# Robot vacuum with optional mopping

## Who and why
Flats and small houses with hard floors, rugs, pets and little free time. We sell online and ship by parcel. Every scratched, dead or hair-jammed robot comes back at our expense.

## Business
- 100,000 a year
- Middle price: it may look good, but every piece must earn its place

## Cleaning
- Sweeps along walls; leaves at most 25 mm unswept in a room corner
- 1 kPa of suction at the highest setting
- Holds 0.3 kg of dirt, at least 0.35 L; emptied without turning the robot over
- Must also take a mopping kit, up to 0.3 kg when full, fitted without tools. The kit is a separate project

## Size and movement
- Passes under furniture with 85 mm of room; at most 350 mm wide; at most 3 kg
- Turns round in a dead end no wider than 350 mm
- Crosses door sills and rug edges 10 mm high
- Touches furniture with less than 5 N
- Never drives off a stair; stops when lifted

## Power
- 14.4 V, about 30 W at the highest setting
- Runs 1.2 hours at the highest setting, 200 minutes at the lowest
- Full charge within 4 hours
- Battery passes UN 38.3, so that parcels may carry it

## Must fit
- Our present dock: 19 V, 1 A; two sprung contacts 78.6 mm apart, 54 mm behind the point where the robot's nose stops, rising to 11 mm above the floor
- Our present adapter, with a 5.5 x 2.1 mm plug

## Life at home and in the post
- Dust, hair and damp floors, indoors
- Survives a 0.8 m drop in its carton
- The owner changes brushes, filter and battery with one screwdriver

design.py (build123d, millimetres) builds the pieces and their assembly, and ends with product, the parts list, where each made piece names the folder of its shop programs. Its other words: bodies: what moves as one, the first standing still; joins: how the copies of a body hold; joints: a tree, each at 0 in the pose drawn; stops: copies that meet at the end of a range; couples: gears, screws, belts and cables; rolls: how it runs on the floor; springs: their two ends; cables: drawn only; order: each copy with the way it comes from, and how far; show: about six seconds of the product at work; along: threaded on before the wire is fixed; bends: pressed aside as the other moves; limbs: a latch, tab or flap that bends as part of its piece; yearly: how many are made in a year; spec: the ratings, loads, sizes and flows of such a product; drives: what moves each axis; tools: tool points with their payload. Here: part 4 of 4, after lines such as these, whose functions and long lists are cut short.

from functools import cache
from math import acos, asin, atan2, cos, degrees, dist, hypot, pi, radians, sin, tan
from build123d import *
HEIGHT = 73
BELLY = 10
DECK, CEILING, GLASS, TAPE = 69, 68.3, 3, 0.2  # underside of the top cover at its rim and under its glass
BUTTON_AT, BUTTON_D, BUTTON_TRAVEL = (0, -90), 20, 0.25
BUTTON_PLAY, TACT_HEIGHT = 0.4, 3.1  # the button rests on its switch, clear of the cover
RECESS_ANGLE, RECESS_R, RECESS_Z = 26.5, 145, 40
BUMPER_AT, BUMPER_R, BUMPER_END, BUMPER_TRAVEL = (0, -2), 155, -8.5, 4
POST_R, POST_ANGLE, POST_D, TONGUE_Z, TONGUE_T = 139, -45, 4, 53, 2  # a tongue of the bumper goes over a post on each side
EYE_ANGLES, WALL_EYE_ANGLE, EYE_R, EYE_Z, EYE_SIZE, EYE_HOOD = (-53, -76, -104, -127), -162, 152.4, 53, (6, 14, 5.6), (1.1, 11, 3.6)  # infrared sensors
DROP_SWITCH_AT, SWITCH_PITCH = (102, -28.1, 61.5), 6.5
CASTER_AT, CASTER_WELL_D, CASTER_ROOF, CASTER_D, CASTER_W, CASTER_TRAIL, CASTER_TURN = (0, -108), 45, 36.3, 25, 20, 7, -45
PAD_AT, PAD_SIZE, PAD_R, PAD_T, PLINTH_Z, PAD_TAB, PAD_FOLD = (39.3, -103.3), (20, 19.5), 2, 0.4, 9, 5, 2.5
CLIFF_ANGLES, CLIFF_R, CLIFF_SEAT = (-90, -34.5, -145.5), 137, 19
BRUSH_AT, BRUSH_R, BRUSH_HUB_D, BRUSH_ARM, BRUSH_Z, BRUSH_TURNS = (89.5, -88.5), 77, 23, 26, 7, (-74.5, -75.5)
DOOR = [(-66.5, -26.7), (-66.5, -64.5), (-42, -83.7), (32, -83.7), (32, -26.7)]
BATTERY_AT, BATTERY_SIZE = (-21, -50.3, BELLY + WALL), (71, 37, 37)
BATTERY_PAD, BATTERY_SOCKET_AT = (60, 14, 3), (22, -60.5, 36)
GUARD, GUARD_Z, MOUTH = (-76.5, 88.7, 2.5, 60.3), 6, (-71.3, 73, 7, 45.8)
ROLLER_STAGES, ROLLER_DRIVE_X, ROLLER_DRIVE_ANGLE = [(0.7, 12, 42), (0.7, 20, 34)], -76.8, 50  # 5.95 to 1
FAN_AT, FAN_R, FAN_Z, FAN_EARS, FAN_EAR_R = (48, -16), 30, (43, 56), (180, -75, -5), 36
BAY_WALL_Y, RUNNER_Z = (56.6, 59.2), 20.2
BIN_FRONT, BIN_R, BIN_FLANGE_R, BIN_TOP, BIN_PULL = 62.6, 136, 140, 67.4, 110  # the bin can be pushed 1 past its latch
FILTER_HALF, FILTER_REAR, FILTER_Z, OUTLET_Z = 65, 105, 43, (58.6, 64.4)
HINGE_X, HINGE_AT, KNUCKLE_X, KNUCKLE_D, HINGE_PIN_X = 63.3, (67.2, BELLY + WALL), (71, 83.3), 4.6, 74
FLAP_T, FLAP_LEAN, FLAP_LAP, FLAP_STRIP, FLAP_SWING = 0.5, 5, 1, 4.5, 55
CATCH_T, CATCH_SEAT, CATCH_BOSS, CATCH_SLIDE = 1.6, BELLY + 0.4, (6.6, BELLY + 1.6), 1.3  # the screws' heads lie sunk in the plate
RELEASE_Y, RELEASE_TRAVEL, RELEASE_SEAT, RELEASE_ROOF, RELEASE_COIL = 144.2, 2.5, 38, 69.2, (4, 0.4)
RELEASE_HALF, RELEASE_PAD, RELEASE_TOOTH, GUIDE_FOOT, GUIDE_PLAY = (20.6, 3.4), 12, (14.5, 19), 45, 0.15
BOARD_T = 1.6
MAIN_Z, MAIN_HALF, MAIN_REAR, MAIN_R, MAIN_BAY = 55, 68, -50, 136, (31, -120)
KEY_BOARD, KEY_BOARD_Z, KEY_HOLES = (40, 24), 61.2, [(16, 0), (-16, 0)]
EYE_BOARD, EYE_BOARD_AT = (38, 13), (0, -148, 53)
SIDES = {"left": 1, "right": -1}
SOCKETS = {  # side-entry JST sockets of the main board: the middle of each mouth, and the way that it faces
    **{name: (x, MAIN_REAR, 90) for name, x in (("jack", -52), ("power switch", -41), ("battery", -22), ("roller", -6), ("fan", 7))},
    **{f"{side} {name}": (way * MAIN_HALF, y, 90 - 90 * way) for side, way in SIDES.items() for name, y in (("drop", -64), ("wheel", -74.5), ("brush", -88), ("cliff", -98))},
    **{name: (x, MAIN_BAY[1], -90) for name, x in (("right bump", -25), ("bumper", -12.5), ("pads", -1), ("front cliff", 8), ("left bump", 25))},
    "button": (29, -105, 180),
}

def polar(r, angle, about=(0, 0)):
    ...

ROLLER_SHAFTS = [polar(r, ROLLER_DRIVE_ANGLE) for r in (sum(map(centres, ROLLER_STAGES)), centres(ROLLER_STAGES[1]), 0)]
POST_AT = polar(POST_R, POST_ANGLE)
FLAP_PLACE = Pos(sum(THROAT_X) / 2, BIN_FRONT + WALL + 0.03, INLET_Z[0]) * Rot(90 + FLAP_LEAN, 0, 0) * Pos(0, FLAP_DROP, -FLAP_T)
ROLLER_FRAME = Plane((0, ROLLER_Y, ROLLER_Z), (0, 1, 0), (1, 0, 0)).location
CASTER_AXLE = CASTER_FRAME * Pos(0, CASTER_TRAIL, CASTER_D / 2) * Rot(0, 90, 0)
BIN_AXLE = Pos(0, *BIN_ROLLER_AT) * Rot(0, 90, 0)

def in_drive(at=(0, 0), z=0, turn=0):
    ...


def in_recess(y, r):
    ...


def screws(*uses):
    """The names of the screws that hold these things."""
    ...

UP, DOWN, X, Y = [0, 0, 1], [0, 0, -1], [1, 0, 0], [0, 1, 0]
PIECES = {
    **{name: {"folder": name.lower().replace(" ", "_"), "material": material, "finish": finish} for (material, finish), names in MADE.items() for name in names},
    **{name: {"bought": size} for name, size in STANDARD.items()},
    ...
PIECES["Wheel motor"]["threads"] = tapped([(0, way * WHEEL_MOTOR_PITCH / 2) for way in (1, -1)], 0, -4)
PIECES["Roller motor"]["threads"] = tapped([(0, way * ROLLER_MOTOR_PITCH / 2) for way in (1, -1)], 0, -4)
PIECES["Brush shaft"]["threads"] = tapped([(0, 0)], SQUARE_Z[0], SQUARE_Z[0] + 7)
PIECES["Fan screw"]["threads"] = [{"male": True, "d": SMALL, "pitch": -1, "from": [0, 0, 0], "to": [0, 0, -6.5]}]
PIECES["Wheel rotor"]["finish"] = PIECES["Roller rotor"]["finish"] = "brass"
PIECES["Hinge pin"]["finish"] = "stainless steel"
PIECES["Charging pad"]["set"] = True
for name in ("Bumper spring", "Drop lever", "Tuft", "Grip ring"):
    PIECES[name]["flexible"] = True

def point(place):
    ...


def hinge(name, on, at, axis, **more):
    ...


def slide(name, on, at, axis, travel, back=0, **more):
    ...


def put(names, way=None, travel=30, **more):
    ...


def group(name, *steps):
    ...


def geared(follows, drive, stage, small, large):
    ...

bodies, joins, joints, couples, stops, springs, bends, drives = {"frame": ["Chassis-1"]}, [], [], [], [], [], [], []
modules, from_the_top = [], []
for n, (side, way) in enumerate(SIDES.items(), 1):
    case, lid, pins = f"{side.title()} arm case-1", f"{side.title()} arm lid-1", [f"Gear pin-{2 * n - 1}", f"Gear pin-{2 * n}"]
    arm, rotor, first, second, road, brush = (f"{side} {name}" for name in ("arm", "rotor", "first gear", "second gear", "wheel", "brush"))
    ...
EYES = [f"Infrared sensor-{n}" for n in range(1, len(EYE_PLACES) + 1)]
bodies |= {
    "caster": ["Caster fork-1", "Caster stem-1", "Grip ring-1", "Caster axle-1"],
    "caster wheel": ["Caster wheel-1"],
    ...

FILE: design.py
joins += [
    ["Glass tape-1", "Top cover-1", "glue"], ["Top glass-1", "Glass tape-1", "glue"], ["Label-1", "Battery door-1", "glue"], ["Bumper window-1", "Bumper-1", "glue"], ["Bumper board-1", "Bumper-1", "glue"],
    *[[eye, "Bumper-1", "glue"] for eye in EYES],
    ["Caster bush-1", "Chassis-1", "press"], ["Caster stem-1", "Caster fork-1", "press"], ["Grip ring-1", "Caster stem-1", "snap"], ["Caster axle-1", "Caster fork-1", "snap"],
    ["Roller core-1", "Roller vanes-1", "overmould"], ["Roller plug-1", "Roller core-1", "weld"], ["Roller pin-1", "Roller plug-1", "press"],
    ["Roller bearing inner ring-1", "Roller pin-1", "press"], ["Roller bearing outer ring-1", "Bearing cap-1", "press"],
    ["Drive bearing inner ring-1", "Roller gear-1", "press"], ["Drive bearing outer ring-1", "Drive case-1", "press"],
    ["Cluster pin-1", "Drive case-1", "press"], ["Guard-1", "Chassis-1", "snap"],
    ["Duct cover-1", "Duct base-1", "weld"], ["Exhaust lid-1", "Exhaust duct-1", "weld"],
    ["Inlet gasket-1", "Chassis-1", "glue"], ["Outlet gasket-1", "Duct cover-1", "glue"], ["Fan gasket-1", "Fan-1", "glue"],
    ["Bin axle-1", "Bin lid-1", "snap"], ["Lid seal-1", "Bin lid-1", "glue"], ["Filter seal-1", "Filter frame-1", "glue"], ["Filter seal-1", "Bin shell-1", "press"],
    ["Filter mesh-1", "Filter frame-1", "glue"], ["Battery pad-1", "Chassis-1", "glue"], ["Battery socket-1", "Chassis-1", "snap"], ["Fine filter-1", "Filter frame-1", "press"],
    ["Inlet flap-1", "Bin shell-1", "glue"], ["Bin trim-1", "Bin shell-1", "weld"], ["Tact switch-1", "Button board-1", "solder"], ["Power switch-1", "Switch panel-1", "snap"],
    *[[f"Cliff sensor-{n}", "Chassis-1", "snap"] for n in (1, 2, 3)],
]
joints += [
    hinge("caster", "frame", (*CASTER_AT, CASTER_ROOF + 4), UP),
    hinge("caster wheel", "caster", point(CASTER_AXLE), (*polar(1, CASTER_TURN), 0)),
    hinge("roller", "frame", point(ROLLER_FRAME), X),
    hinge("roller cluster", "frame", point(in_drive(ROLLER_SHAFTS[1], 5)), X),
    hinge("roller rotor", "frame", point(in_drive(ROLLER_SHAFTS[0])), X),
    hinge("fan", "frame", (*FAN_AT, FAN_Z[0]), UP),
    slide("bumper", "frame", (0, POST_AT[1], TONGUE_Z), Y, BUMPER_TRAVEL),  # it also shifts 3 to either side and yaws, as far as its windows let it
    slide("start", "frame", (*BUTTON_AT, CEILING), DOWN, BUTTON_TRAVEL, BUTTON_PLAY, holds_by=["Tact switch-1", "Tact plunger-1"]),  # the plunger doesn't follow the button upward
    slide("bin", "frame", (0, 90, RUNNER_Z), Y, BIN_PULL, comes_out=True, after={"release": RELEASE_TRAVEL}),
    slide("release", "bin", (0, RELEASE_Y, GUIDE_FOOT), DOWN, RELEASE_TRAVEL),
    # the bin is carried off to be emptied, and the robot itself stays on the floor
    hinge("bin lid", "bin", (0, *HINGE_AT), [-1, 0, 0], range=[0, 80], after={"release": RELEASE_TRAVEL, "bin": BIN_PULL}, lifted=True, holds_by=["Bin catch-1", "Bin shell-1"]),
    hinge("bin roller", "bin lid", point(BIN_AXLE), X),
]
couples += [
    geared("roller cluster", "roller", ROLLER_STAGES[1], "Roller cluster-1", "Roller gear-1"),
    geared("roller rotor", "roller cluster", ROLLER_STAGES[0], "Roller rotor-1", "Roller cluster-1"),
]
stops += [
    *[{"joint": "bumper", "at": at, "between": ["Bumper-1", "Chassis-1"]} for at in (0, BUMPER_TRAVEL)],
    {"joint": "start", "at": -BUTTON_PLAY, "between": ["Start button-1", "Top cover-1"]}, {"joint": "start", "at": BUTTON_TRAVEL, "between": ["Start button-1", "Tact switch-1"]},
    {"joint": "release", "at": 0, "between": ["Release button-1", "Bin fascia-1"]}, {"joint": "release", "at": RELEASE_TRAVEL, "between": ["Release button-1", "Bin trim-1"]},
]
springs.append({"copy": "Release spring-1", "from": ["bin", [0, RELEASE_Y, RELEASE_SEAT]], "to": ["release", [0, RELEASE_Y, RELEASE_ROOF]]})
bends += [["Bumper spring-1", "Bumper-1"]]
drives += [
    {"joint": "roller", "by": ["Roller motor-1", "Roller rotor-1"], "rated": 0.045, "peak": 0.2, "speed": 7500, "brake": False},
    {"joint": "fan", "by": ["Fan-1", "Impeller-1"], "rated": 0.007, "peak": 0.015, "speed": 90000, "brake": False},
]
INBOARD, OUTBOARD, FRONT = X, [-1, 0, 0], [0, -1, 0]  # as seen from the roller's gear case
RECESS_WAY = [*polar(1, 180 - RECESS_ANGLE), 0]
order = [
    put("Chassis-1"), put(["Charging pad-1", "Charging pad-2"], DOWN), put(["Felt washer-1", "Felt washer-2"], DOWN), put("Caster bush-1", DOWN, 50),
    put("Battery pad-1", DOWN, 55),
    group("caster axle", put("Caster wheel-1"), put("Caster axle-1", [*polar(1, CASTER_TURN), 0])),
    group("caster", put("Caster fork-1"), put("Caster stem-1", UP), put("Grip ring-1", UP), put("@caster axle", DOWN)),
    put("@caster", DOWN, 55),
    *modules,
    # the chassis is turned upright
    *from_the_top, put(screws("gearmotors"), UP, 70),
    put([f"Cliff sensor-{n}" for n in (1, 2, 3)], UP, 60), put("Battery socket-1", UP, 50), put(["Nose weight-1", "Nose weight-2"], UP, 60), put(screws("weights"), UP, 60),
    group(
        "roller drive", put("Drive case-1"), put(["Roller motor-1", "Roller rotor-1"], INBOARD), put(screws("roller motor"), OUTBOARD),
        put(["Drive bearing outer ring-1", "Drive bearing inner ring-1"], OUTBOARD), put("Cluster pin-1", OUTBOARD),
        put("Roller gear-1", OUTBOARD), put("Roller cluster-1", OUTBOARD), put("Drive lid-1", OUTBOARD), put(screws("drive lid"), OUTBOARD),
    ),
    put("@roller drive", UP, 80), put(screws("drive"), UP, 60),
    group("blower", put("Exhaust duct-1"), put("Exhaust lid-1", UP), put(["Fan-1", "Impeller-1"], FRONT), put("Fan gasket-1", UP)),
    put([f"Fan pad-{n}" for n in (1, 2, 3)], UP, 40), put("@blower", UP, 50), put([f"Fan pad-{n}" for n in (4, 5, 6)], UP, 40), put([f"Fan screw-{n}" for n in (1, 2, 3)], UP, 40),
    group("duct", put("Duct base-1"), put("Duct cover-1", UP), put("Outlet gasket-1", Y)),
    put("@duct", UP), put(screws("ducts"), UP, 40), put("Inlet gasket-1", Y, 100),
    put(["Bump sensor-1", "Bump sensor-2"], UP, 40), put("Bumper spring-1", UP, 45), put(screws("bump sensors", "leaf"), UP, 40),
    put("Main board-1", UP), put(screws("main board"), UP),
    put(["Vent panel-1", "Switch panel-1"], UP, 60), put(screws("panels"), UP, 60),
    put(["Power switch-1", "Charging jack-1"], RECESS_WAY), put("Jack nut-1", path=[[-12 * v for v in RECESS_WAY], [0, 0, 45]]),
    group("filter", put("Filter frame-1"), put("Filter seal-1", UP), put("Filter mesh-1", UP), put("Filter foam-1", UP), put("Fine filter-1", UP)),
    group("bin roller", put("Bin roller-1"), put("Bin axle-1", X)),
    group("bin lid", put("Bin lid-1"), put("Lid seal-1", UP), put("@bin roller", DOWN)),
    group(
        "bin", put("Bin shell-1"), put("@filter", DOWN, 60), put("Inlet flap-1", path=[[0, *polar(1.5, 90 + FLAP_LEAN)], [0, -30, 0]]),
        put("@bin lid", DOWN), put("Hinge pin-1", X), put("Hinge pin-2", [-1, 0, 0]),
        put("Bin catch-1", path=[[0, CATCH_SLIDE, 0], [0, 0, -30]]), put(screws("catch"), DOWN),
        put("Bin trim-1", Y, 60), put("Release spring-1", UP), put("Release button-1", UP), put("Bin fascia-1", UP, 50), put(screws("fascia"), UP),
    ),
    put("@bin", Y, BIN_PULL),
    group("button board", put("Button board-1"), put(["Tact switch-1", "Tact plunger-1"], UP)),
    group("top cover", put("Top cover-1"), put("Glass tape-1", UP), put("Top glass-1", UP), put("Start button-1", DOWN), put("@button board", DOWN), put(screws("button board"), DOWN)),
    group(
        "bumper", put("Bumper-1"), put("Bumper window-1", FRONT), put("Bumper board-1", Y, 160),
        *[put(eye, [*polar(-1, angle), 0], 40) for eye, angle in zip(EYES, (*EYE_ANGLES, WALL_EYE_ANGLE))],
    ),
    put("@bumper", UP, 60),  # its tongues go over the posts, and its lead is plugged in while the main board still lies open
    put("@top cover", UP, 40),
    # and turned over again
    put(screws("top cover"), DOWN, 60), put("Bumper strip-1", DOWN), put(screws("strip"), DOWN),
    put("Battery-1", DOWN, 55),
    put("Battery door-1", turn={"at": [0, DOOR[0][1] - 0.25, BELLY + 1.5], "axis": X, "angle": 6}, path=[[0, -3.4, -0.3], [0, 0, -30]]), put(screws("door"), DOWN), put("Label-1", DOWN),
    group("bearing cap", put("Bearing cap-1"), put(["Roller bearing outer ring-1", "Roller bearing inner ring-1"], OUTBOARD)),
    group("roller", put("Roller core-1"), put("Roller vanes-1", OUTBOARD, 160), put("Roller plug-1", X), put("Roller pin-1", X), put("@bearing cap", X)),
    put("@roller", path=[[5, 0, 0], [0, 0, -50]]),
    group("guard", put("Guard-1"), put("Scraper-1", UP), put("Clamp strip-1", UP), put(screws("guard"), DOWN)),
    put("@guard", turn={"at": [0, GUARD[2], BELLY + 1], "axis": X, "angle": -18}, path=[[0, 4, -1.5], [0, 0, -40]]),
    *[step for n in (1, 2) for step in (group(f"brush {n}", put(f"Brush core-{n}"), put(f"Brush hub-{n}", UP), *[put(f"Tuft-{3 * n - 2 + k}", [*polar(1, BRUSH_TURNS[n - 1] + 120 * k), 0]) for k in range(3)]), put(f"@brush {n}", DOWN))],
    put(["Brush screw-1", "Brush screw-2"], DOWN),
]


def cable(d, colour, corners, body="frame", on="frame"):
    """A lead from a part on this body, along straight runs whose corners are rounded as far as the runs allow."""
    corners = [Vector(*corner) for corner in corners]
    runs = [b - a for a, b in zip(corners, corners[1:])]
    room = [run.length / (1 if k in (0, len(runs) - 1) else 2) for k, run in enumerate(runs)]
    marks = [(corners[0], runs[0])]
    for k, corner in enumerate(corners[1:-1]):
        marks += [(corner + run.normalized() * way * min(room[k:k + 2]), run) for run, way in ((runs[k], -1), (runs[k + 1], 1))]
    marks.append((corners[-1], runs[-1]))
    marks = [mark for k, mark in enumerate(marks) if k in (0, len(marks) - 1) or min((mark[0] - other).length for other in (marks[k - 1][0], corners[-1])) > 0.5]
    listed = lambda vector: [round(v, 2) for v in vector]
    return {"d": d, "finish": f"{colour} plastic", "through": [[on if k else body, listed(at), listed(run.normalized())] for k, (at, run) in enumerate(marks)]}


def plugged(name, out, aside=0, z=2.4, deep=0):
    """The last corner of a lead, so far out from its socket, and its end, so deep in the plug. The pins' numbers rise with aside."""
    *mouth, facing = SOCKETS[name]
    mouth = polar(aside, facing + 90, mouth)
    return [(*polar(reach, facing, mouth), MAIN_Z + BOARD_T + z) for reach in (out, -deep)]


def twin(d, terminals, corners, shift, name, out, pitch=2, z=2.4):
    """A black and a red lead, one from each terminal, that run side by side. The red one ends on pin 1."""
    return [
        cable(d, colour, [terminal, *[Vector(*corner) + Vector(*shift) * way for corner in corners], *plugged(name, out, pitch / 2 * way, z)])
        for terminal, colour, way in zip(terminals, ("black", "red"), (1, -1))
    ]


def trio(leads, corners, shift, name=None, out=0, body="frame", d=1.2, pitch=2, z=2.4):
    """A red, a black and a white signal lead side by side, which may end in a socket of the main board."""
    return [
        cable(d, colour, [*[Vector(*corner) + Vector(*shift) * way for corner in corners], *(plugged(name, out, pitch * place, z, deep=3) if name else [])], body)
        for (colour, place), way in zip(leads, (1, 0, -1))
    ]


# Rails: PACK, 14.4 V from four cells with their protection board, 7 A fuse, then the power switch, which cuts every drive: VBAT, 2.4 A at full power, 6.4 A with every motor stalled.
#        VCHG, 19 V 1 A from the dock's pads or the jack, each behind its own diode, to a CN3704 charger, which needs no controller: it wakes a flat pack with a trickle,
#        charges with 0.83 A to 16.8 V, watches the thermistor, and feeds the pack ahead of the switch.
#        +3V3, 0.5 A from a step-down converter that the jack, the pads or VBAT feed through diodes. SENSORS, 3.3 V 0.15 A, and the radio are switched off while the robot sleeps.
# Battery and thermistor: three 0.75 mm2 leads to a 10 A plug behind the battery door, and on from there to a 10 A JST VH plug on the board.
# Power switch, 10 A: two 0.75 mm2 leads, JST VH plug. The motors' and sensors' plugs have 2 mm pitch and bear 2 A, the bumper's 1 mm and 1 A.
# Plugs that look alike have one pin-out: the charging leads take JST XH (2.5 mm), the drop switches and the button board JST GH (1.25 mm).
# Wheel motors, 0.25 A, limited to 1.3 A: a DRV8870 bridge each; their Hall encoders go to timer inputs; two motor leads and a three-core encoder lead each, with a loop at the pivot.
# Side brush motors, 0.07 A, stall 0.4 A, and roller motor, 0.5 A, stall 2 A: a MOSFET, a diode and a shunt each, two leads; the controller stops a motor whose shunt tells a jam.
# Fan, 1 A: VBAT, ground, and a two-core lead for speed and tachometer, to its own driver.
# Cliff sensors and bump sensors: SENSORS, output and ground to the controller's inputs. Wheel-drop switches: two leads each, which stop the drives when lifted.
# Four obstacle sensors and the wall sensor: a four-core lead each, to a left and a right plug on the bumper board, which has two receivers for dock and handset.
# Bumper board: a ribbon of ten leads. Button board: +3V3, ground and a two-core lead. Both have slack. There are no brakes: the bridges short the wheel motors.
ROLLER_TAGS = [point(in_drive(ROLLER_SHAFTS[0], 0, ROLLER_DRIVE_ANGLE) * Pos(0, y, -41.5)) for y in (-8.5, 8.5)]
SWITCH_TAGS = [point(in_recess(-8.5, RECESS_R + 0.3) * Pos(x, 0, -17.1)) for x in (-3.5, 3.5)]
JACK_TAIL = [point(in_recess(9, RECESS_R + 0.26) * Pos(0, 0, z)) for z in (-13, -24)]
PLUG_X, PLUG_Y, PLUG_Z = BATTERY_SOCKET_AT
# Where each lead enters its plug, in pitches from the plug's middle
BATTERY_LEADS = (("red", 1), ("white", 0), ("black", -1))  # pins 3, 2 and 1: pack, thermistor, ground
WHEEL_LEADS = (("white", 1), ("black", -1), ("red", -2))  # pins 3 to 5: encoder; 2 and 1: motor
UNIT_LEADS = (("white", 1), ("black", -0.5), ("red", -1.5))  # of fan and button board. Pins 3 and 4: signals; 2: ground; 1: supply
cables = [
    *trio(BATTERY_LEADS, [(BATTERY_AT[0] + BATTERY_SIZE[0] / 2 - 1.2, -41, 30), (PLUG_X, -41, 30), (PLUG_X, -41, 16), (PLUG_X, PLUG_Y, 16), (PLUG_X, PLUG_Y, PLUG_Z - 4)], (1.4, 2.1, 0), d=2),
    *trio(BATTERY_LEADS, [(PLUG_X, PLUG_Y, PLUG_Z + 6), (PLUG_X, PLUG_Y, 49.5), (PLUG_X, -45, 49.5), (PLUG_X - 1, -38.5, 55), (-2, -38.5, 55)], (1.4, 2.1, 0), "battery", 12, d=2, pitch=3.96, z=4.5),
    *twin(2, SWITCH_TAGS, [(-100, 57, 42), (-90, 51, 52), (-58, 42, 62), (-48, 14, 65), (-44, -12, 65)], (0.9, 0.9, 0), "power switch", 18, 3.96, 4.5),
    cable(2.4, "black", [*JACK_TAIL, (-84, 43.5, 47), (-62, 22, 64.7), (-58, -12, 64.7), *plugged("jack", 18)]),
    *twin(1.4, ROLLER_TAGS, [(-20, 0, 50)], (0.6, 0.6, 0), "roller", 28),
    *trio(UNIT_LEADS, [(*polar(FAN_R, 200, FAN_AT), 52.5), (7, -31, 56)], (-0.5, 1.3, 0), "fan", 7),
    cable(1.8, "white", [(8, -CLIFF_R, CLIFF_SEAT + 12), *plugged("front cliff", CLIFF_R + MAIN_BAY[1])]),
    cable(1, "grey", [(0, EYE_BOARD_AT[1] + 4.3, 54), (0, -135, 54), (-3, -134, 64), (-12.5, -133, 64), *plugged("bumper", 7, z=1.5)], "bumper"),
    *trio(UNIT_LEADS, [(0, BUTTON_AT[1] - KEY_BOARD[1] / 2, 64.3), (0, -108, 64.3), (-34, -108, 64.3), (-34, -119, 64.3), (14, -119, 64.3)], (0, 0, 1.25), "button", 15, d=1, pitch=1.25),
]
for angle, (x, z) in zip((*EYE_ANGLES, WALL_EYE_ANGLE), ((13.5, 45.6), (11.5, 47), (-10.5, 47), (-12.5, 45.6), (-14.5, 44.2))):
    first = -90 + 7.5 * x / abs(x)
    wall = [(*polar(EYE_R - 2, first + (angle - first) * k / 6, BUMPER_AT), z) for k in range(7)]
    cables.append(cable(1.2, "white", [(x, EYE_BOARD_AT[1] + 1.5, EYE_BOARD_AT[2] - 5), (x, EYE_BOARD_AT[1] + 1.5, z - 1.6), (x * 1.2, -150, z - 1.6), *wall[1:], (*wall[-1][:2], EYE_Z - EYE_SIZE[2] / 2)], "bumper", "bumper"))
for side, way in SIDES.items():
    flipped = lambda *corners: [(way * x, y, z) for x, y, z in corners]
    cliff, (x, y, z) = polar(CLIFF_R, CLIFF_ANGLES[1]), DROP_SWITCH_AT
    cables += [
        *trio(WHEEL_LEADS, flipped((76.7, -37, 35.5), (69, -37, 35.5), (69.5, -62, 38), (85, -74.5, 43)), (0, 0.9 * way, 1.1), f"{side} wheel", 17, f"{side} arm"),
        *twin(1, flipped((x, y + 3.7, z + 3.1), (x - 5, y + 3.7, z + 3.1))[::way], flipped((83, -25, 67)), (0.7, 0.7 * way, 0), f"{side} drop", 14, 1.25),
        # the two gearmotors are alike, so the right one's leads cross: the brushes turn against each other
        *twin(1.2, flipped((74.5, -80.5, 47.5), (74.5, -96.5, 47.5)), flipped((78, -88, 49.5)), (0, 2, 0) if way > 0 else (-1.5, -2, 0), f"{side} brush", 10),
        cable(1.8, "white", [*flipped((*cliff, CLIFF_SEAT + 12), (*cliff, 63), (88, -98, 63)), *plugged(f"{side} cliff", 9)]),
        cable(1.6, "white", [*flipped(*[(*polar(r, angle), z) for r, angle, z in ((124, POST_ANGLE, TONGUE_Z - 4.8), (124, POST_ANGLE, 40), (138.6, -47.7, 40), (138.6, -55, 40), (137.5, -63, 42), (137, -72, 44))], (25, -132, 46)), *plugged(f"{side} bump", 12)]),
        cable(1.2, "red" if way < 0 else "black", [*flipped((PAD_AT[0], -111.8, 12.4), (PAD_AT[0], -111.8, 17.5), (29, -120, 17.5), (24, -126, 36), (8, -128.5, 48)), *plugged("pads", 7, 1.25 * way)]),
    ]

product = {
    "name": "Robot vacuum",
    "yearly": 100000,
    "pieces": PIECES,
    "bodies": bodies,
    "joins": joins,
    "joints": joints,
    "couples": couples,
    "stops": stops,
    "springs": springs,
    "bends": bends,
    "limbs": [{"name": "flap", "of": "Inlet flap-1", "box": [[-30, -25, -1], [30, -0.5, 2]], "at": point(FLAP_PLACE * Pos(0, -0.5, 0)), "axis": X, "range": [0, FLAP_SWING]}],
    "drives": drives,
    "tools": [{"on": "Bin shell-1", "at": [0, 90, 30], "payload_kg": 0.3}],
    "rolls": {"along": FRONT, "wheels": [["left wheel", "Tyre-1"], ["right wheel", "Tyre-2"]]},
    "cables": cables,
    "order": order,
    "show": [
        {"move": {"start": BUTTON_TRAVEL}, "seconds": 0.2},
        {"move": {"start": 0, "caster": -CASTER_TURN, "flap": FLAP_SWING}, "seconds": 0.5},
        {"move": {"roll": 300, "caster wheel": round(300 / (pi * CASTER_D) * 360), "left brush": 1080, "right brush": 1080, "roller": 3600, "fan": 7200}, "seconds": 3, "steady": True},
        {"move": {"bumper": BUMPER_TRAVEL}, "seconds": 0.3},
        {"move": {"bumper": 0, "flap": 0}, "seconds": 0.3},
        {"move": {"release": RELEASE_TRAVEL}, "seconds": 0.4},
        {"move": {"bin": BIN_PULL}, "seconds": 1.2},
    ],
    "spec": {
        "size": [310, 310, HEIGHT], "grams": 2500, "volts": 14.4, "watts": 30, "run_hours": 1.2,  # at the highest setting; it runs up to 200 minutes at the lowest
        "flows": [  # from the roller's mouth to the filter, and from behind the filter through the fan to the vent
            {"of": "air", "bar": 0.01, "in": [6, 48, 30], "out": [6, 90, FILTER_Z - 8], "open": {"flap": FLAP_SWING}, "bore": 10},
            {"of": "air", "bar": 0.01, "in": [6, 85, 62], "out": [122, 56, 53], "bore": 5},
        ],
    },
}
